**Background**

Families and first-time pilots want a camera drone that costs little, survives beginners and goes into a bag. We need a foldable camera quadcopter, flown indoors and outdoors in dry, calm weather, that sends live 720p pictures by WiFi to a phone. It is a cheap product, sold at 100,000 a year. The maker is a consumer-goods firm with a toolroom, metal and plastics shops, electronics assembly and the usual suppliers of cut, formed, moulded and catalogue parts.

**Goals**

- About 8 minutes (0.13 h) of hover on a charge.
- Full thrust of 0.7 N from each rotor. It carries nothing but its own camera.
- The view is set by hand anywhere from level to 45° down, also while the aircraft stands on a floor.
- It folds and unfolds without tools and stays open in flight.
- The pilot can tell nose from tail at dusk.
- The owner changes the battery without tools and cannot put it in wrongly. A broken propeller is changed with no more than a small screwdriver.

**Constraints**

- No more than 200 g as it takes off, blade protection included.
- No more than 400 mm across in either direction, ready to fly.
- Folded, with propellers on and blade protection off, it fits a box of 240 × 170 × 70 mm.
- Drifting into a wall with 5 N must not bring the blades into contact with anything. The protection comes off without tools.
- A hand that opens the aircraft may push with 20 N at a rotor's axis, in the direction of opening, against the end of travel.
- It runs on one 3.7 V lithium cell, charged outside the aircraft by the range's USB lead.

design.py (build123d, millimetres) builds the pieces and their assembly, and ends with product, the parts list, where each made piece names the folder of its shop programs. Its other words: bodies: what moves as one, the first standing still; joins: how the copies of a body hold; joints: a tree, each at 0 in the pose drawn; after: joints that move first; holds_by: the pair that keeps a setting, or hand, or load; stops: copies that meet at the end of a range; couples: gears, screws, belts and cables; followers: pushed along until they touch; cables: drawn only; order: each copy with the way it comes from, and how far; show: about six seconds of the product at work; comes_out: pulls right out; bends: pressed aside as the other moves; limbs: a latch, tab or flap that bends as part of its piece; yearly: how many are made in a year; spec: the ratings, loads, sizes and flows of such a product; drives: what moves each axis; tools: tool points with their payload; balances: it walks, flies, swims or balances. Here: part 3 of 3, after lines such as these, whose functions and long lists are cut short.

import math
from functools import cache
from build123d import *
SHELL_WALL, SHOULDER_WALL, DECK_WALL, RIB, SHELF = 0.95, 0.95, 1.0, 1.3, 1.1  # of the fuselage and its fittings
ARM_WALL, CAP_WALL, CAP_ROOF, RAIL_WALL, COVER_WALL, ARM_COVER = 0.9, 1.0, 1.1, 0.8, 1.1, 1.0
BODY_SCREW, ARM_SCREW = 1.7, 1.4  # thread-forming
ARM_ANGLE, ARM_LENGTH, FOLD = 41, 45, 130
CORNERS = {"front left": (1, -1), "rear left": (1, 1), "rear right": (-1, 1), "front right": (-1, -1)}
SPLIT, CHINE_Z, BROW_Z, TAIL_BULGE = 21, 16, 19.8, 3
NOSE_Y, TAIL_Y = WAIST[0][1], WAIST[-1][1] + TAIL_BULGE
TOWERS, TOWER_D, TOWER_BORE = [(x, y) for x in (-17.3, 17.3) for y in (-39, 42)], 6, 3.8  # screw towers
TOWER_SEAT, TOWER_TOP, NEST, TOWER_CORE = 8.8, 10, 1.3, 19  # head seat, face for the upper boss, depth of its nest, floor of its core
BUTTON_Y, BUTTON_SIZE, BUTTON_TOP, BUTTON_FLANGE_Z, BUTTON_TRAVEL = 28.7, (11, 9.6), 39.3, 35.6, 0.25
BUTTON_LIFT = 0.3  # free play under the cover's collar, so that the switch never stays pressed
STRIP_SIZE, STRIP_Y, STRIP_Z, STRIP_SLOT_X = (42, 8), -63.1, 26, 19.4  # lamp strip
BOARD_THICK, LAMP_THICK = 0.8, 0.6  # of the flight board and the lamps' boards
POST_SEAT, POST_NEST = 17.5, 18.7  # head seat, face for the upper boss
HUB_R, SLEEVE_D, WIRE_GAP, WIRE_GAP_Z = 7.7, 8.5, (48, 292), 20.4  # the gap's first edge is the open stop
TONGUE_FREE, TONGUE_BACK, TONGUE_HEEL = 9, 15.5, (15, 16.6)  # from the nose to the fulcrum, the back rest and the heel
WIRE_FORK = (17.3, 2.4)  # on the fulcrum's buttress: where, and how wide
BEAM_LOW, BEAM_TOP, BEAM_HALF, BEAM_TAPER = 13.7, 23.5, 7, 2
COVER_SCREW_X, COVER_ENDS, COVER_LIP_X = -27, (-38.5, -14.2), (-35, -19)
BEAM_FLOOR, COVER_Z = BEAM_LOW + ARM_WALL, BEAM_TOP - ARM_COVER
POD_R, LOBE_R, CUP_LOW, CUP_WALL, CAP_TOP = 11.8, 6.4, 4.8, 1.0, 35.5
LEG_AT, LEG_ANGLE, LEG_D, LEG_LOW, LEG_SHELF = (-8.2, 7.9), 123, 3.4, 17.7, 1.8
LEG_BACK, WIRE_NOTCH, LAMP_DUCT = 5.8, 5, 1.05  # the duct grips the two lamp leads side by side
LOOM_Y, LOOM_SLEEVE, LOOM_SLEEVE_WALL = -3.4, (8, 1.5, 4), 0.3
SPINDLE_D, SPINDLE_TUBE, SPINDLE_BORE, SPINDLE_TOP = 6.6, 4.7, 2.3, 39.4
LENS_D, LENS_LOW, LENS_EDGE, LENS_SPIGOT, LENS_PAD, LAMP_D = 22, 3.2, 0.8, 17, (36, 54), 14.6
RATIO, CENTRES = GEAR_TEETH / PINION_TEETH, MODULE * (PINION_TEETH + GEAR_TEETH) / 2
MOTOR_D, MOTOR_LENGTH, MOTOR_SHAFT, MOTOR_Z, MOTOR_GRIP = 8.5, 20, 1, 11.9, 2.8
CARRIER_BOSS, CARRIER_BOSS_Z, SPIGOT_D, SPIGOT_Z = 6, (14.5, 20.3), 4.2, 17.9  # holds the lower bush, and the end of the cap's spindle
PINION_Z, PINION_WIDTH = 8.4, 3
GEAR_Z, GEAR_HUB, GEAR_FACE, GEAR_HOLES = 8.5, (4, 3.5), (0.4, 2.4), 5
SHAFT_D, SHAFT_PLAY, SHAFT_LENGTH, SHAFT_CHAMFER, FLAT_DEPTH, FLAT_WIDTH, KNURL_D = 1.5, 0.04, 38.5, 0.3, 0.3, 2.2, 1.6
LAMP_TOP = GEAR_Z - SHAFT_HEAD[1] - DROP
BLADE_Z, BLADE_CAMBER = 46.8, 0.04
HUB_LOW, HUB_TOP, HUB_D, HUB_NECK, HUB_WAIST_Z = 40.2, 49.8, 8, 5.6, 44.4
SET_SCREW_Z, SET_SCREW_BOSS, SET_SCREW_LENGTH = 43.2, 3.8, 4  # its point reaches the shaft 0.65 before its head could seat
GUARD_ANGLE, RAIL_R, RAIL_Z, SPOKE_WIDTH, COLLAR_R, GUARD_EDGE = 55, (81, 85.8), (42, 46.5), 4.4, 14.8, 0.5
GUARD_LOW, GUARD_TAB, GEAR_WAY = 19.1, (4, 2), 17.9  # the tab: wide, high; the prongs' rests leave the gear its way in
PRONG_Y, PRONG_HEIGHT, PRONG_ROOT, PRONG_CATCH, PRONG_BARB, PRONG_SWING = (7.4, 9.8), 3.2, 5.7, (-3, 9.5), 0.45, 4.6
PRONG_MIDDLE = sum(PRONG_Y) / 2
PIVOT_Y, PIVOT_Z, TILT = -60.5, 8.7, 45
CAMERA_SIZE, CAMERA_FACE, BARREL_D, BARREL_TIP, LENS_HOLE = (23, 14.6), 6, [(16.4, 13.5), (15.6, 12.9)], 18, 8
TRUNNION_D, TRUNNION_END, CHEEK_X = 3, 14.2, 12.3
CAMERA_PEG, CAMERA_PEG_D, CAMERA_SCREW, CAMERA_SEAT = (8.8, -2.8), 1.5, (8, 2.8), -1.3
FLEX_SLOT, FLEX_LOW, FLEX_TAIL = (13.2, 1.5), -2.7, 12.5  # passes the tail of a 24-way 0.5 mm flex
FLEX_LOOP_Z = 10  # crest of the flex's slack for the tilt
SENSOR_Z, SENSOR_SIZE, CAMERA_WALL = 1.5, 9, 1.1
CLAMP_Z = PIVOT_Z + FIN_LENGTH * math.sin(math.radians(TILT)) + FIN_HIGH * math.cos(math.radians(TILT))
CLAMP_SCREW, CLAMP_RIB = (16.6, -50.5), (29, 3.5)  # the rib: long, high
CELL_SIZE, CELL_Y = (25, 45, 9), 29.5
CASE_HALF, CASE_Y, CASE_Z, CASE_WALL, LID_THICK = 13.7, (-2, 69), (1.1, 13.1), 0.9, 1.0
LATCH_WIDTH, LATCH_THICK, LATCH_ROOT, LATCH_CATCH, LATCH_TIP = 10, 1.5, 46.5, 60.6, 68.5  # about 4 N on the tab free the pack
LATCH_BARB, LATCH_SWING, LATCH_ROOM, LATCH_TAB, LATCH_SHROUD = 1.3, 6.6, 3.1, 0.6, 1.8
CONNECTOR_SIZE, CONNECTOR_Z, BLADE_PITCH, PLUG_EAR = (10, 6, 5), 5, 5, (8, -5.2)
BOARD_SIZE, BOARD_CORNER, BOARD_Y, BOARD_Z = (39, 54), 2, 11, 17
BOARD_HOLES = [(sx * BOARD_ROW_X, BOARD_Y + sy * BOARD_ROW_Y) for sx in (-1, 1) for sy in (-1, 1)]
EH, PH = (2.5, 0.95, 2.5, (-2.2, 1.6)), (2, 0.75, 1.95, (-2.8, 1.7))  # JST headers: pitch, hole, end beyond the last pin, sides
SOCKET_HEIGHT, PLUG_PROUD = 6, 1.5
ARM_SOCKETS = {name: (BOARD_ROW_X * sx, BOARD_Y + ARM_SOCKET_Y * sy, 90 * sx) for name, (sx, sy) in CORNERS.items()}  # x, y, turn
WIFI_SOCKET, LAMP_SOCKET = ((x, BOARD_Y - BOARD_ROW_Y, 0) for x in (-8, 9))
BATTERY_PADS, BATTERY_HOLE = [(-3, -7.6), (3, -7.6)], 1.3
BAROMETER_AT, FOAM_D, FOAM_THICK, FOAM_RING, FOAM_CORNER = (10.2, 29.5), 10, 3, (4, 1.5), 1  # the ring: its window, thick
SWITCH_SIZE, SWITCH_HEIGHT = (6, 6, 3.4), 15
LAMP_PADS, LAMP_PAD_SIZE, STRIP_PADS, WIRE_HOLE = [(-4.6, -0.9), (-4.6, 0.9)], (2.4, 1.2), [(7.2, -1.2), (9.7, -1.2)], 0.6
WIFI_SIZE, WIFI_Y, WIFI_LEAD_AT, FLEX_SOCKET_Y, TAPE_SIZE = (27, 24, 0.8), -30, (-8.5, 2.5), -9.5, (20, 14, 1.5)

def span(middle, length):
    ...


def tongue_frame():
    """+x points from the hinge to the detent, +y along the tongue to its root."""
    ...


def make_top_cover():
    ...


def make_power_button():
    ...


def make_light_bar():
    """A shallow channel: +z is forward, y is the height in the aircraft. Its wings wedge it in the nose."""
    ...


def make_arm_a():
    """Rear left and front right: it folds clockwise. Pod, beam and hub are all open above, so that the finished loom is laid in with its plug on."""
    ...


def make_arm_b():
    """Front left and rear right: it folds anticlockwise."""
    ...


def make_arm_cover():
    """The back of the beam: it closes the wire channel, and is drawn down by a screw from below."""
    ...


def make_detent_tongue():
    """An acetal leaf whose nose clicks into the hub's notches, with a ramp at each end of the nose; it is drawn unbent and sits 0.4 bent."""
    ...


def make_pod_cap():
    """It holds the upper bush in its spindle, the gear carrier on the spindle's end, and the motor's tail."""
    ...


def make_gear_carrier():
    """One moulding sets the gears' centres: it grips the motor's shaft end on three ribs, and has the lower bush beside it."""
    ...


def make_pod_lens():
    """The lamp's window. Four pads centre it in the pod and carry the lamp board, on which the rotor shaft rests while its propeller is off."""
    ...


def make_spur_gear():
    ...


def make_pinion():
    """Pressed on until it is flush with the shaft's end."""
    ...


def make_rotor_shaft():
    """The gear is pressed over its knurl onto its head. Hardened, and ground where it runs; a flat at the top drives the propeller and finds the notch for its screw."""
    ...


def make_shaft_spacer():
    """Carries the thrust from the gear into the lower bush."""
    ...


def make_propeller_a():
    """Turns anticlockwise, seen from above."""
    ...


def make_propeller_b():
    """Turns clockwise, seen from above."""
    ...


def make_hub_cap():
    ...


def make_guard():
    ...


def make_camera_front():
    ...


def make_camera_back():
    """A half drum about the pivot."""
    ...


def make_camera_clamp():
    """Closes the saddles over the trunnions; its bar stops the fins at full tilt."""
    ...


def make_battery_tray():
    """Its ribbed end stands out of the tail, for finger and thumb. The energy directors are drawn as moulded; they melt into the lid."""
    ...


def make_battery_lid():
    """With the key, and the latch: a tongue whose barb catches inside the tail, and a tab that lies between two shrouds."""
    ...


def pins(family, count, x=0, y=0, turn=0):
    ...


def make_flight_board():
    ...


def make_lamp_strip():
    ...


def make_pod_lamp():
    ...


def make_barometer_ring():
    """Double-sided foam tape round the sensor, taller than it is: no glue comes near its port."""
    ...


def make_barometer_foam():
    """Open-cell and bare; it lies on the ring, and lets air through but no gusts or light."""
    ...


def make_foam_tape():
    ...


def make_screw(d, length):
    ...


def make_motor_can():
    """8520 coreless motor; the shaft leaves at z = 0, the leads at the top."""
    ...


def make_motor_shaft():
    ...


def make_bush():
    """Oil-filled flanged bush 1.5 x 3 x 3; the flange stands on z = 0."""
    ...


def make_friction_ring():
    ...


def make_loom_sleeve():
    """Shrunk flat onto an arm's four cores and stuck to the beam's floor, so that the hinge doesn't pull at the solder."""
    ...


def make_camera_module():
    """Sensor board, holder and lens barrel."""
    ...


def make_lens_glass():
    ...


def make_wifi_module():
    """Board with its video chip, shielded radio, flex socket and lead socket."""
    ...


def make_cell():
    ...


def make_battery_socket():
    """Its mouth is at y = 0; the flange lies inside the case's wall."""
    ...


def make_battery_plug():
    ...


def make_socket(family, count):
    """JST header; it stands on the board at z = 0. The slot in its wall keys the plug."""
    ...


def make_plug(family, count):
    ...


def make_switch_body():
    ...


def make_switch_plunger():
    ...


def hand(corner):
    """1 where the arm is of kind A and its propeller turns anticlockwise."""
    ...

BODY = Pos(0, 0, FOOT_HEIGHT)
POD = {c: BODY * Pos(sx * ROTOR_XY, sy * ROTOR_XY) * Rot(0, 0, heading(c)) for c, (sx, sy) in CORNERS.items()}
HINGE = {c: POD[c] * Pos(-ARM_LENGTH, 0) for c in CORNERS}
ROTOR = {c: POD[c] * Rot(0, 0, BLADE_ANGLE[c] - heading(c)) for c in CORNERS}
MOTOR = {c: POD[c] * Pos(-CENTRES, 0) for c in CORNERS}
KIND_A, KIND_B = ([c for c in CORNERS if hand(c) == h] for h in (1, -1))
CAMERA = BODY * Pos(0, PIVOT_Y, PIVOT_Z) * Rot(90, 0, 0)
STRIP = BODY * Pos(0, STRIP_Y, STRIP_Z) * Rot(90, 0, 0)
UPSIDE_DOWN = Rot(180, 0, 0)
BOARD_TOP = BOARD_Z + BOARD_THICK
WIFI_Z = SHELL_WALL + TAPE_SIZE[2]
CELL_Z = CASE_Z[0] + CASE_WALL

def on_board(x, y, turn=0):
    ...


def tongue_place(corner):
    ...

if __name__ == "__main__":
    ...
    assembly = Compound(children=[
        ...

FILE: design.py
        BODY * make_top_cover(),  # Top cover-1
        BODY * Pos(0, BUTTON_Y) * make_power_button(),  # Power button-1
        BODY * Pos(0, NOSE_Y) * Rot(90, 0, 0) * make_light_bar(),  # Light bar-1
        STRIP * make_lamp_strip(),  # Lamp strip-1
        *[POD[c] * make_arm_a() for c in KIND_A],  # Arm A
        *[POD[c] * make_arm_b() for c in KIND_B],  # Arm B
        *[POD[c] * make_arm_cover() for c in CORNERS],  # Arm cover
        *[POD[c] * Pos(COVER_SCREW_X, hand(c) * LOOM_Y, BEAM_FLOOR) * make_loom_sleeve() for c in CORNERS],  # Loom sleeve
        *[tongue_place(c) * make_detent_tongue() for c in CORNERS],  # Detent tongue
        *[POD[c] * make_pod_cap() for c in CORNERS],  # Pod cap
        *[POD[c] * make_gear_carrier() for c in CORNERS],  # Gear carrier
        *[POD[c] * make_pod_lens() for c in CORNERS],  # Pod lens
        *[POD[c] * Pos(0, 0, LAMP_TOP) * UPSIDE_DOWN * make_pod_lamp() for c in CORNERS],  # Pod lamp
        *[MOTOR[c] * Pos(0, 0, MOTOR_Z) * make_motor_can() for c in KIND_A],  # Motor A
        *[MOTOR[c] * Pos(0, 0, MOTOR_Z) * make_motor_can() for c in KIND_B],  # Motor B
        *[MOTOR[c] * Pos(0, 0, MOTOR_Z) * make_motor_shaft() for c in KIND_A],  # Motor shaft A
        *[MOTOR[c] * Pos(0, 0, MOTOR_Z) * make_motor_shaft() for c in KIND_B],  # Motor shaft B
        *[MOTOR[c] * Pos(0, 0, PINION_Z) * make_pinion() for c in CORNERS],  # Pinion
        *[POD[c] * Pos(0, 0, GEAR_Z) * make_spur_gear() for c in CORNERS],  # Spur gear
        *[ROTOR[c] * Pos(0, 0, GEAR_Z) * make_rotor_shaft() for c in CORNERS],  # Rotor shaft
        *[POD[c] * Pos(0, 0, GEAR_Z + GEAR_HUB[1]) * make_shaft_spacer() for c in CORNERS],  # Shaft spacer
        *[POD[c] * place * make_bush() for place in (Pos(0, 0, SPINDLE_TOP), Pos(0, 0, CARRIER_BOSS_Z[0]) * UPSIDE_DOWN) for c in CORNERS],  # Bush
        *[ROTOR[c] * make_propeller_a() for c in KIND_A],  # Propeller A
        *[ROTOR[c] * make_propeller_b() for c in KIND_B],  # Propeller B
        *[ROTOR[c] * Pos(0, 0, HUB_TOP) * make_hub_cap() for c in CORNERS],  # Hub cap

        *[POD[c] * make_guard() for c in CORNERS],  # Guard
        CAMERA * make_camera_front(),  # Camera front-1
        CAMERA * make_camera_back(),  # Camera back-1
        CAMERA * make_camera_module(),  # Camera module-1
        CAMERA * make_lens_glass(),  # Lens glass-1
        *[CAMERA * Pos(way * (CHEEK_X + CAMERA_SIZE[0] / 2) / 2, 0) * Rot(0, 90, 0) * make_friction_ring() for way in (1, -1)],  # Friction ring
        BODY * make_camera_clamp(),  # Camera clamp-1
        *[BODY * Pos(0, y, z) * make_foam_tape() for y, z in ((WIFI_Y, SHELL_WALL), (CELL_Y - 5, CELL_Z + CELL_SIZE[2]))],  # Foam tape
        BODY * Pos(0, WIFI_Y, WIFI_Z) * make_wifi_module(),  # WiFi module-1
        BODY * make_battery_tray(),  # Battery tray-1
        BODY * make_battery_lid(),  # Battery lid-1
        BODY * Pos(0, CELL_Y, CELL_Z) * make_cell(),  # Cell-1
        BODY * Pos(0, CASE_Y[0], CONNECTOR_Z) * make_battery_socket(),  # Battery socket-1
        BODY * Pos(0, CASE_Y[0], CONNECTOR_Z) * make_battery_plug(),  # Battery plug-1
        BODY * Pos(0, 0, BOARD_Z) * make_flight_board(),  # Flight board-1
        on_board(*BAROMETER_AT) * make_barometer_ring(),  # Barometer ring-1
        on_board(*BAROMETER_AT) * Pos(0, 0, FOAM_RING[1]) * make_barometer_foam(),  # Barometer foam-1
        on_board(0, BUTTON_Y) * make_switch_body(),  # Tact switch-1
        on_board(0, BUTTON_Y) * make_switch_plunger(),  # Switch plunger-1
        *[on_board(*at) * make_socket(EH, 4) for at in ARM_SOCKETS.values()],  # Lead socket
        *[on_board(*at) * make_plug(EH, 4) for at in ARM_SOCKETS.values()],  # Lead plug
        on_board(*WIFI_SOCKET) * make_socket(PH, 4),  # WiFi socket-1
        on_board(*WIFI_SOCKET) * make_plug(PH, 4),  # WiFi plug-1
        on_board(*LAMP_SOCKET) * make_socket(EH, 2),  # Lamp socket-1
        on_board(*LAMP_SOCKET) * make_plug(EH, 2),  # Lamp plug-1
        *[HINGE[c] * Pos(0, 0, POST_SEAT) * UPSIDE_DOWN * make_screw(BODY_SCREW, 6) for c in CORNERS],  # Hinge screw
        *[BODY * Pos(*at, TOWER_SEAT) * UPSIDE_DOWN * make_screw(BODY_SCREW, 8) for at in TOWERS],  # Shell screw
        *[POD[c] * Pos(LEG_AT[0], way * LEG_AT[1], LEG_LOW - LEG_SHELF) * UPSIDE_DOWN * make_screw(ARM_SCREW, 5) for way in (1, -1) for c in CORNERS],  # Small screw
        *[POD[c] * Pos(COVER_SCREW_X, 0, BEAM_LOW) * UPSIDE_DOWN * make_screw(ARM_SCREW, 5) for c in CORNERS],  # Small screw
        *[on_board(*at) * make_screw(ARM_SCREW, 5) for at in BOARD_HOLES],  # Small screw
        *[BODY * Pos(way * CLAMP_SCREW[0], CLAMP_SCREW[1], CLAMP_Z + SHELF) * make_screw(ARM_SCREW, 5) for way in (1, -1)],  # Small screw
        *[BODY * Pos(way * PLUG_EAR[0], PLUG_EAR[1], CONNECTOR_Z + 0.5 + SHELF) * make_screw(ARM_SCREW, 5) for way in (1, -1)],  # Small screw
        *[CAMERA * Pos(way * CAMERA_SCREW[0], CAMERA_SCREW[1], CAMERA_SEAT) * UPSIDE_DOWN * make_screw(ARM_SCREW, 5) for way in (1, -1)],  # Small screw
        *[ROTOR[c] * Pos(0, SHAFT_D / 2 - FLAT_DEPTH + SET_SCREW_LENGTH, SET_SCREW_Z) * Rot(-90, 0, 0) * make_screw(ARM_SCREW, SET_SCREW_LENGTH) for c in CORNERS],  # Propeller screw
    ])


# ---------------------------------------------------------------- the product
def point(place, *p):
    return [round(v, 3) for v in (place * Pos(*p)).position]


def direction(place, *d):
    return [round(v, 4) for v in ((place * Pos(*d)).position - place.position).normalized()]


def route(body, place, stations, side=1):
    return [[body, point(place, p[0], side * p[1], p[2]), direction(place, d[0], side * d[1], d[2])] for p, d in stations]


INWARD, OUTWARD, FORE, AFT, UP, DOWN = (-1, 0, 0), (1, 0, 0), (0, -1, 0), (0, 1, 0), (0, 0, 1), (0, 0, -1)
PLUG_TOP = BOARD_TOP + SOCKET_HEIGHT + PLUG_PROUD
LOOM = [(0.7, "red", 17.7, 23.1), (0.7, "blue", 16.9, 22.3), (0.5, "white", 16.1, 21.6), (0.5, "black", 15.5, 21)]  # across, colour, height in the sleeve and in the hub


def arm_wire(corner, core):
    """Cores 0 and 1 feed the motor, 2 and 3 the lamp: along the beam, round the hinge sleeve, through the fork in the stub, and from above into the plug."""
    (d, colour, z, high), (sx, sy), arm, h = LOOM[core], CORNERS[corner], f"arm {corner}", hand(corner)
    if core < 2:
        x, y, top, out = -CENTRES - MOTOR_D / 2 - 0.42, span(0, 1.2)[core], MOTOR_Z + MOTOR_LENGTH, z + 2
        pod = [((x + 4.2, y, top), UP), ((x + 2.1, y, top + 2.1), INWARD), ((x, y, top), DOWN), ((x, y, out + 2.4), DOWN), ((x - 2.4, y, out), INWARD)]
    else:
        (pad_x, pad_y), way = LAMP_PADS[core - 2], h * (5 - 2 * core)  # the board lies upside down
        x, y, low, out = -CENTRES - MOTOR_D / 2 - 0.55, way * LAMP_DUCT / 4, LAMP_TOP - LAMP_THICK - d / 2, LOOM[-1][2]
        pod = [((pad_x, way * abs(pad_y), low), INWARD), ((-LENS_SPIGOT / 2, y, low), INWARD), ((x + 1.5, y, low), INWARD), ((x, y, low + 1.5), UP), ((x, y, out - 1.5), UP), ((x - 1.5, y, out), INWARD)]
    pod += [((along, LOOM_Y, z), INWARD) for along in span(COVER_SCREW_X, LOOM_SLEEVE[0])[::-1]]
    lane, fork = (SLEEVE_D / 2 + HUB_R - ARM_WALL) / 2, tongue_frame() * Pos(WIRE_FORK[0], TONGUE_FREE, high)
    hub = [((6.5, -4.3, (z + high) / 2 + 0.6), (-1, -0.2, 0.7)), ((0, -lane, high), INWARD)]
    stub_way = [((-lane, 0, high), AFT), ((-lane - 5, 5.5, high), (-1, 0.2, 0)), (tuple(fork.position), direction(tongue_frame(), *AFT))]
    px, py = pins(EH, 4, *ARM_SOCKETS[corner])[core]
    toward, over = math.copysign(1, py - 34 * sy), PLUG_TOP + 3 + 0.5 * core
    hull = [((27 * sx, 34 * sy, high), (-sx, -sy, 0)), ((px + 0.5 * sx, py - 3 * toward, over), (-0.2 * sx, toward, 0)), ((px, py, PLUG_TOP), DOWN)]
    return {"d": d, "finish": f"{colour} plastic",
            "through": route(arm, POD[corner], pod, h) + route(arm, HINGE[corner], hub, h) + route("frame", HINGE[corner], stub_way, h) + route("frame", BODY, hull)}


def wire(d, colour, *stations, body="frame"):
    return {"d": d, "finish": f"{colour} plastic", "through": route(body, BODY, stations)}


def battery_lead(pad, colour):
    """Soldered to plug and board beforehand; its loop lets the board lie aside while the plug is screwed down."""
    (x, y), way, r = pad, math.copysign(1, pad[0]), 4.4
    start, wide = way * BLADE_PITCH / 2, x + way * r
    return wire(1.3, colour, ((start, CASE_Y[0] - CONNECTOR_SIZE[1], CONNECTOR_Z), FORE), ((start, y - 2 * r, 6), FORE), ((wide, y - 3 * r, 7), (way, 0, 0)), ((wide + way * r, y - 2 * r, 8), AFT),
                ((wide + way * r, y - r, 8.5), AFT), ((wide, y, 9.5), (-way, 0, 0)), ((x, y, 9.5 + r), UP), ((x, y, BOARD_Z), UP))


def of(piece, corner, first=0):
    """The copy of a piece at that corner."""
    if piece in ("Arm", "Motor", "Motor shaft", "Propeller"):
        kind, corners = ("A", KIND_A) if hand(corner) > 0 else ("B", KIND_B)
        return f"{piece} {kind}-{corners.index(corner) + 1}"
    return f"{piece}-{first + list(CORNERS).index(corner) + 1}"


def numbers(piece, first, last):
    return [f"{piece}-{k}" for k in range(first, last + 1)]


def made(name, material, finish, **more):
    return {name: {"folder": name.lower().replace(" ", "_"), "material": material, "finish": finish, **more}}


def bought(name, what, material, finish, grams, **more):
    return {name: {"bought": what, "material": material, "finish": finish, "grams": grams, **more}}


def put(*copies, way=UP, travel=40):
    return {"put": list(copies), "from": list(way), "travel": travel}


def arm_steps(c):
    """The drive is built on its cap. Lamp, drive and sleeve hang on one finished loom, and all go into the open arm from above."""
    return [
        {"group": f"motor {c}", "steps": [{"put": [of("Gear carrier", c)]}, put(of("Bush", c, 4), way=DOWN, travel=8), put(of("Motor", c), of("Motor shaft", c), travel=14),
                                          put(of("Pinion", c), way=DOWN, travel=8)]},
        {"group": f"shaft {c}", "steps": [{"put": [of("Rotor shaft", c)]}, put(of("Spur gear", c)), put(of("Shaft spacer", c))]},
        {"group": f"drive {c}", "steps": [{"put": [of("Pod cap", c)]}, put(of("Bush", c), travel=8), put(f"@motor {c}", way=DOWN), put(f"@shaft {c}", way=DOWN)]},
        {"group": f"arm {c}", "steps": [{"put": [of("Arm", c)]}, put(of("Pod lens", c), way=DOWN, travel=12), put(of("Pod lamp", c), travel=20), put(f"@drive {c}"),
                                        put(of("Small screw", c), of("Small screw", c, 4), way=DOWN, travel=20),
                                        put(of("Loom sleeve", c), travel=14), put(of("Arm cover", c), travel=16), put(of("Small screw", c, 8), way=DOWN, travel=16)]}]


BLACK, BLADE_GREY, FROSTED = "#3a3d3c plastic", "#4a4e4c plastic", "#e4e6e6 plastic"
GUARD_OFF = 300
MOTOR_RPM, MOTOR_TORQUE, GEAR_EFFICIENCY = 40000, (0.00095, 0.0014), 0.9  # loaded; rated and peak N m
MOTORS = {kind: f"8520 coreless DC motor 3.7 V 2.3 A with knurled shaft end, {way} at the top" for kind, way in (("A", "clockwise"), ("B", "anticlockwise"))}
CAMERA_UNIT, SWITCH_UNIT = "720p camera module with lens and flex, 3.3 V 0.2 W", "tact switch 6 x 6 x 15, 1.6 N, with return dome"
BOARD_SOCKETS, BOARD_PLUGS = ([*numbers(f"Lead {half}", 1, 4), f"WiFi {half}-1", f"Lamp {half}-1"] for half in ("socket", "plug"))

product = {
    "name": "Folding camera quadcopter",
    "yearly": 100000,
    "balances": True,
    "pieces": {
        **made("Lower shell", "ABS", BLACK), **made("Upper shell", "ABS", BLACK), **made("Top cover", "ABS", "#f5d51c plastic"),
        **made("Power button", "ABS", "#8e9190 plastic"), **made("Light bar", "PC", FROSTED),
        **made("Arm A", "ABS", BLACK), **made("Arm B", "ABS", BLACK), **made("Arm cover", "ABS", BLACK),
        **made("Detent tongue", "acetal (POM)", "black plastic", flexible=True),
        **made("Pod cap", "ABS", BLACK), **made("Gear carrier", "PA6-GF30", "black plastic"), **made("Pod lens", "PC", FROSTED),
        **made("Pinion", "PA6", "white plastic"), **made("Spur gear", "acetal (POM)", "white plastic"), **made("Shaft spacer", "acetal (POM)", "white plastic"),
        **made("Rotor shaft", "stainless steel 420", "stainless steel"),
        **made("Propeller A", "PP", BLADE_GREY), **made("Propeller B", "PP", BLADE_GREY), **made("Hub cap", "PP", BLADE_GREY), **made("Guard", "PP", BLACK),
        **made("Camera front", "ABS", BLACK), **made("Camera back", "ABS", BLACK), **made("Camera clamp", "ABS", BLACK),
        **made("Battery tray", "ABS", BLACK), **made("Battery lid", "ABS", BLACK),
        **made("Flight board", "FR4", "green"), **made("Lamp strip", "FR4", "white"), **made("Pod lamp", "FR4", "white"),
        **made("Barometer ring", "foam", "black foam"), **made("Barometer foam", "foam", "black foam"), **made("Foam tape", "foam", "black foam"),
        **bought("Motor A", MOTORS["A"], "steel", "nickel steel", 4.7), **bought("Motor shaft A", MOTORS["A"], "steel", "steel", 0.12),
        **bought("Motor B", MOTORS["B"], "steel", "nickel steel", 4.7), **bought("Motor shaft B", MOTORS["B"], "steel", "steel", 0.12),
        **bought("Bush", "oil-filled sintered bronze flanged bush 1.5 x 3 x 3", "sintered bronze", "bronze", 0.13),
        **bought("Camera module", CAMERA_UNIT, "PC", "black plastic", 1.1), **bought("Lens glass", CAMERA_UNIT, "glass", "#5fa8c0 glass", 0.1),
        **bought("WiFi module", "WiFi video module 2.4 GHz with printed antenna, 3.7 V 1 W", "FR4", "green plastic", 2.5),
        **bought("Cell", "lithium polymer cell 3.7 V 850 mAh 25C with protection circuit and thermistor, 9 x 25 x 45", "aluminium", "aluminium", 19),
        **bought("Battery socket", "two-pole blade connector 15 A, socket", "PA6", "black plastic", 0.5),
        **bought("Battery plug", "two-pole blade connector 15 A, plug with two fixing ears", "PA6", "black plastic", 0.65),
        **bought("Tact switch", SWITCH_UNIT, "PA6", "steel", 0.2), **bought("Switch plunger", SWITCH_UNIT, "PA6", "black plastic", 0.15),
        **bought("Lead socket", "JST EH header B4B-EH-A, 3 A", "PA6", "white plastic", 0.25), **bought("Lead plug", "JST EH plug EHR-4, 3 A", "PA6", "white plastic", 0.2),
        **bought("WiFi socket", "JST PH header B4B-PH-K, 2 A", "PA6", "white plastic", 0.2), **bought("WiFi plug", "JST PH plug PHR-4, 2 A", "PA6", "white plastic", 0.15),
        **bought("Lamp socket", "JST EH header B2B-EH-A, 3 A", "PA6", "white plastic", 0.15), **bought("Lamp plug", "JST EH plug EHR-2, 3 A", "PA6", "white plastic", 0.1),
        **bought("Loom sleeve", "PVC heat-shrink sleeve 3.2 mm, 8 long", "PVC", "black plastic", 0.03),
        "Friction ring": {"bought": "ORING 3x1"},
        "Shell screw": {"bought": "TAPPING 1.7x8"}, "Hinge screw": {"bought": "TAPPING 1.7x6"},
        "Small screw": {"bought": "TAPPING 1.4x5"}, "Propeller screw": {"bought": "TAPPING 1.4x4"},
    },
    "bodies": {
        "frame": ["Lower shell-1", "Upper shell-1"],
        "camera": ["Camera front-1", "Camera back-1", "Camera module-1", "Lens glass-1", *numbers("Friction ring", 1, 2), *numbers("Small screw", 21, 22)],
        "button": ["Power button-1"], "plunger": ["Switch plunger-1"],
        "battery": ["Battery tray-1", "Battery lid-1", "Cell-1", "Foam tape-2", "Battery socket-1"],
        **{f"arm {c}": [*(of(p, c) for p in ("Arm", "Arm cover", "Loom sleeve", "Pod cap", "Gear carrier", "Pod lens", "Pod lamp", "Motor", "Bush")), of("Bush", c, 4),
                        *(of("Small screw", c, k) for k in (0, 4, 8))] for c in CORNERS},
        **{f"motor {c}": [of("Motor shaft", c), of("Pinion", c)] for c in CORNERS},
        **{f"rotor {c}": [of(p, c) for p in ("Rotor shaft", "Spur gear", "Shaft spacer", "Propeller", "Hub cap", "Propeller screw")] for c in CORNERS},
        **{f"guard {c}": [of("Guard", c)] for c in CORNERS},
    },
    "joins": [
        ["Top cover-1", "Upper shell-1", "snap"], *[[of("Pod lens", c), of("Arm", c), "snap"] for c in CORNERS],
        ["Battery lid-1", "Battery tray-1", "weld"],  # ultrasonic
        ["Foam tape-1", "Lower shell-1", "glue"], ["WiFi module-1", "Foam tape-1", "glue"], ["Foam tape-2", "Cell-1", "glue"],
        ["Lens glass-1", "Camera module-1", "glue"], ["Barometer ring-1", "Flight board-1", "glue"], ["Barometer foam-1", "Barometer ring-1", "glue"],
        ["Tact switch-1", "Flight board-1", "solder"], *[[socket, "Flight board-1", "solder"] for socket in BOARD_SOCKETS],
        *[[plug, socket, "press"] for plug, socket in zip(BOARD_PLUGS, BOARD_SOCKETS)],  # friction locks, unplugged by hand
        *[[of(a, c), of(b, c), "press"] for c in CORNERS for a, b in (("Motor", "Gear carrier"), ("Motor", "Pod cap"), ("Gear carrier", "Pod cap"), ("Bush", "Pod cap"),
                                                                      ("Pinion", "Motor shaft"), ("Spur gear", "Rotor shaft"), ("Hub cap", "Propeller"))],
        *[[of("Bush", c, 4), of("Gear carrier", c), "press"] for c in CORNERS],
        *[[of(a, c), of(b, c), "glue"] for c in CORNERS for a, b in (("Pod lamp", "Pod lens"), ("Loom sleeve", "Arm"))],
    ],
    "joints": [
        *[{"name": f"fold {c}", "type": "hinge", "on": "frame", "moves": f"arm {c}", "at": point(HINGE[c], 0, 0, SPLIT), "axis": [0, 0, -hand(c)], "range": [0, FOLD],
           "after": {f"guard {c}": GUARD_OFF}, "holds_by": [of("Detent tongue", c), of("Arm", c)]} for c in CORNERS],
        *[{"name": f"rotor {c}", "type": "hinge", "on": f"arm {c}", "moves": f"rotor {c}", "at": point(POD[c], 0, 0, SPINDLE_TOP), "axis": [0, 0, hand(c)]} for c in CORNERS],
        *[{"name": f"motor {c}", "type": "hinge", "on": f"arm {c}", "moves": f"motor {c}", "at": point(MOTOR[c], 0, 0, MOTOR_Z), "axis": [0, 0, hand(c)]} for c in CORNERS],
        *[{"name": f"guard {c}", "type": "slide", "on": f"arm {c}", "moves": f"guard {c}", "at": point(POD[c], POD_R, 0, GUARD_LOW), "axis": direction(POD[c], 1, 0, 0),
           "range": [0, GUARD_OFF], "comes_out": True, "after": {f"prong {c} {k}": PRONG_SWING for k in (1, 2)}, "holds_by": [f"prong {c} 1", of("Arm", c)]} for c in CORNERS],
        {"name": "camera tilt", "type": "hinge", "on": "frame", "moves": "camera", "at": point(CAMERA, 0, 0, 0), "axis": [1, 0, 0], "range": [0, TILT],
         "holds_by": ["Friction ring-1", "Lower shell-1"]},
        {"name": "button", "type": "slide", "on": "frame", "moves": "button", "at": point(BODY, 0, BUTTON_Y, BUTTON_TOP), "axis": [0, 0, -1], "range": [-BUTTON_LIFT, BUTTON_TRAVEL], "holds_by": "hand"},  # the switch's dome lifts it back
        {"name": "plunger", "type": "slide", "on": "frame", "moves": "plunger", "at": point(on_board(0, BUTTON_Y), 0, 0, SWITCH_HEIGHT), "axis": [0, 0, -1], "range": [0, BUTTON_TRAVEL],
         "holds_by": ["Switch plunger-1", "Tact switch-1"]},
        {"name": "battery", "type": "slide", "on": "frame", "moves": "battery", "at": point(BODY, 0, TAIL_Y, CONNECTOR_Z), "axis": [0, 1, 0], "range": [0, 70], "comes_out": True,
         "after": {"latch": LATCH_SWING}, "holds_by": ["latch", "Lower shell-1"]},
    ],
    "limbs": [{"name": "latch", "of": "Battery lid-1", "box": [[-LATCH_WIDTH / 2 - 0.3, LATCH_ROOT + 1, CASE_Z[1] - LATCH_THICK - 0.2], [LATCH_WIDTH / 2 + 0.3, LATCH_TIP + 1, CASE_Z[1] + 2]],
               "at": point(BODY, 0, LATCH_ROOT + 1, CASE_Z[1] - LATCH_THICK / 2), "axis": [-1, 0, 0], "range": [0, LATCH_SWING]},
              *[{"name": f"prong {c} {k}", "of": of("Guard", c), "box": [[-POD_R, way * PRONG_MIDDLE - 1.6, GUARD_LOW - 1], [PRONG_ROOT, way * PRONG_MIDDLE + 1.6, BEAM_TOP]],
                 "at": point(POD[c], PRONG_ROOT, way * PRONG_MIDDLE, GUARD_LOW + PRONG_HEIGHT / 2), "axis": [0, 0, way], "range": [0, PRONG_SWING]} for c in CORNERS for k, way in ((1, 1), (2, -1))]],
    "followers": [{"joint": "plunger", "between": ["Switch plunger-1", "Power button-1"], "toward": -1}],
    "stops": [
        *[{"joint": f"fold {c}", "at": at, "between": [of("Arm", c), "Upper shell-1"]} for c in CORNERS for at in (0, FOLD)],
        *[{"joint": f"guard {c}", "at": 0, "between": [of("Guard", c), of("Arm", c)]} for c in CORNERS],
        {"joint": "camera tilt", "at": 0, "between": ["Camera back-1", "Lower shell-1"]}, {"joint": "camera tilt", "at": TILT, "between": ["Camera back-1", "Camera clamp-1"]},
        {"joint": "button", "at": -BUTTON_LIFT, "between": ["Power button-1", "Top cover-1"]}, {"joint": "plunger", "at": BUTTON_TRAVEL, "between": ["Switch plunger-1", "Tact switch-1"]},
        {"joint": "battery", "at": 0, "between": ["Battery socket-1", "Battery plug-1"]},
    ],
    "bends": [[of("Detent tongue", c), of("Arm", c)] for c in CORNERS],
    "couples": [{"follows": f"motor {c}", "drive": f"rotor {c}", "ratio": -RATIO, "between": [of("Pinion", c), of("Spur gear", c)]} for c in CORNERS],
    "drives": [{"joint": f"rotor {c}", "by": [of("Motor", c), of("Motor shaft", c)], "rated": round(MOTOR_TORQUE[0] * RATIO * GEAR_EFFICIENCY, 4),
                "peak": round(MOTOR_TORQUE[1] * RATIO * GEAR_EFFICIENCY, 4), "speed": MOTOR_RPM / RATIO * 6, "brake": False} for c in CORNERS],
    "tools": [{"on": "Lens glass-1", "at": point(CAMERA, 0, 0, BARREL_TIP), "payload_kg": 0}],  # it carries only its own camera
    # Rails. VBAT: the cell, 3.7 V, 6 A in hover and 10 A at most, by its protection circuit, the blade connector and two 22 AWG leads to the 15 A fuse F1 on the flight board.
    #        +3V0: regulator on the flight board behind the 0.5 A fuse F2, 60 mA, for controller, inertial sensor, barometer and radio.
    #        VAUX: behind the 0.75 A fuse F3 and the switch Q6, which a pin of the controller works; 0.4 A for the WiFi module, the lamps and the cell's divider.
    # Motors: low-side MOSFETs Q1 to Q4 with flywheel diodes; red and blue 28 AWG cores of each arm's loom, 3 A plugs J1 to J4. A blocked motor would take 5 A:
    #        the controller reads a 20 milliohm shunt under each MOSFET through the amplifiers U6 to U9 (0.4 V an ampere), holds each motor to 2.3 A by its duty, and stops all four when one stays at that limit on less than 70 % duty.
    # Pod lamps: 12 mA each, MOSFET Q5; white and black cores of the looms. Light bar: 50 mA, Q5, plug J6.
    # WiFi module: 0.3 A and a serial pair, plug J5, which is of another family than the arms'; it feeds the camera through the flex.
    # Stop: the power button and the handset's stop command make the controller drop all gates; pull-downs keep them off. No brakes, encoders or fans.
    "cables": [
        *[arm_wire(c, core) for c in CORNERS for core in range(len(LOOM))],
        *[battery_lead(pad, colour) for pad, colour in zip(BATTERY_PADS, ("red", "black"))],
        *[wire(1.3, colour, ((x, CELL_Y - CELL_SIZE[1] / 2, CONNECTOR_Z), FORE), ((x, CASE_Y[0] + CONNECTOR_SIZE[1], CONNECTOR_Z), FORE), body="battery")
          for x, colour in zip(span(0, BLADE_PITCH), ("red", "black"))],
        *[wire(0.6, colour, ((x, y, PLUG_TOP), UP), ((x, (y + end_y) / 2, PLUG_TOP + (y - end_y) / 2), FORE), ((x, end_y, PLUG_TOP), DOWN), ((end_x, end_y, WIFI_Z + 4), DOWN))
          for (x, y), (end_x, end_y), colour in zip(pins(PH, 4, *WIFI_SOCKET), pins((1.25,), 4, WIFI_LEAD_AT[0], WIFI_Y + WIFI_LEAD_AT[1]), ("red", "black", "yellow", "white"))],
        *[wire(0.5, colour, ((x, y, PLUG_TOP), UP), ((x, y - 3, PLUG_TOP + 3), FORE), ((px, STRIP_Y + 8, STRIP_Z + pz), FORE), ((px, STRIP_Y, STRIP_Z + pz), FORE))
          for (x, y), (px, pz), colour in zip(pins(EH, 2, *LAMP_SOCKET), STRIP_PADS, ("white", "black"))],
        {"d": 0.2, "finish": "orange plastic", "through": route("camera", CAMERA, [((0, FLEX_LOW, SENSOR_Z), DOWN), ((0, FLEX_LOW, -7.5), DOWN)])
         + route("frame", BODY, [((0, -47, FLEX_LOOP_Z), AFT), ((0, WIFI_Y + FLEX_SOCKET_Y - 1.8, WIFI_Z + 1.4), AFT)])},
    ],
    # Everything that has a lead goes into the lower shell and is plugged in from above, in plain view; the upper shell carries no wire.
    "order": [
        {"put": ["Lower shell-1"]},
        {"group": "camera", "steps": [{"put": ["Camera front-1"]}, put("Camera module-1", "Lens glass-1", way=AFT, travel=22), put("Camera back-1", way=AFT, travel=12),
                                      put(*numbers("Small screw", 21, 22), way=AFT, travel=14), put("Friction ring-1", way=OUTWARD, travel=8), put("Friction ring-2", way=INWARD, travel=8)]},
        {"put": ["@camera"], "path": [[0, 0, 2.4], [0, 12, 0], [0, 0, 30]]},
        put("Camera clamp-1"), put("Foam tape-1"), put("WiFi module-1"), put("Battery plug-1"), put(*numbers("Small screw", 17, 20)),
        {"group": "board", "steps": [{"put": ["Flight board-1"]}, put("Tact switch-1", "Switch plunger-1", travel=10), put(*BOARD_SOCKETS, travel=12),
                                     put("Barometer ring-1", travel=10), put("Barometer foam-1", travel=10)]},
        put("@board"), put(*numbers("Small screw", 13, 16)), put("Lamp strip-1"), put(*numbers("Detent tongue", 1, 4)),
        *[step for c in CORNERS for step in (*arm_steps(c), put(f"@arm {c}"))],
        put(*BOARD_PLUGS, travel=20),
        {"group": "top", "steps": [{"put": ["Upper shell-1"]}, put("Light bar-1", way=DOWN)]},
        put("@top"), put(*numbers("Shell screw", 1, 4), *numbers("Hinge screw", 1, 4), way=DOWN),
        put("Power button-1", travel=15), put("Top cover-1", travel=25),
        *[step for c in CORNERS for step in (put(of("Propeller", c), travel=15), put(of("Propeller screw", c), way=direction(ROTOR[c], *AFT), travel=10),
                                             put(of("Hub cap", c), travel=8), put(of("Guard", c), way=direction(POD[c], *OUTWARD), travel=25))],
        {"group": "battery", "steps": [{"put": ["Battery tray-1"]}, put("Battery socket-1", "Cell-1", travel=20), put("Foam tape-2", travel=10), put("Battery lid-1", travel=15)]},
        put("@battery", way=AFT, travel=70),
    ],
    "show": [
        {"move": {"button": BUTTON_TRAVEL}, "seconds": 0.3}, {"move": {"button": 0}, "light": True, "seconds": 0.3},
        {"move": {f"rotor {c}": 1470 for c in CORNERS} | {"camera tilt": TILT}, "seconds": 2.6, "steady": True},
        {"move": {f"fold {c}": 90 for c in KIND_A} | {"camera tilt": 0}, "seconds": 0.9}, {"move": {f"fold {c}": 0 for c in KIND_A}, "seconds": 0.7},
        {"move": {f"fold {c}": 90 for c in KIND_B}, "seconds": 0.9}, {"move": {f"fold {c}": 0 for c in KIND_B}, "seconds": 0.7},
    ],
    # Loads, alike at the four corners: a rotor's full thrust, the hand that swings an arm against its stop, and a bump on a guard's rail.
    "spec": {"grams": 145, "volts": 3.7, "watts": 24, "run_hours": 0.13,
             "loads": [{"on": of("Rotor shaft", "rear left"), "newtons": 0.7, "way": list(UP), "at": point(POD["rear left"], 0, 0, BLADE_Z)},
                       {"joint": "fold rear left", "newtons": 20},
                       {"on": of("Guard", "rear left"), "newtons": 5, "way": direction(POD["rear left"], *INWARD), "at": point(POD["rear left"], RAIL_R[1], 0, sum(RAIL_Z) / 2)}]},
}
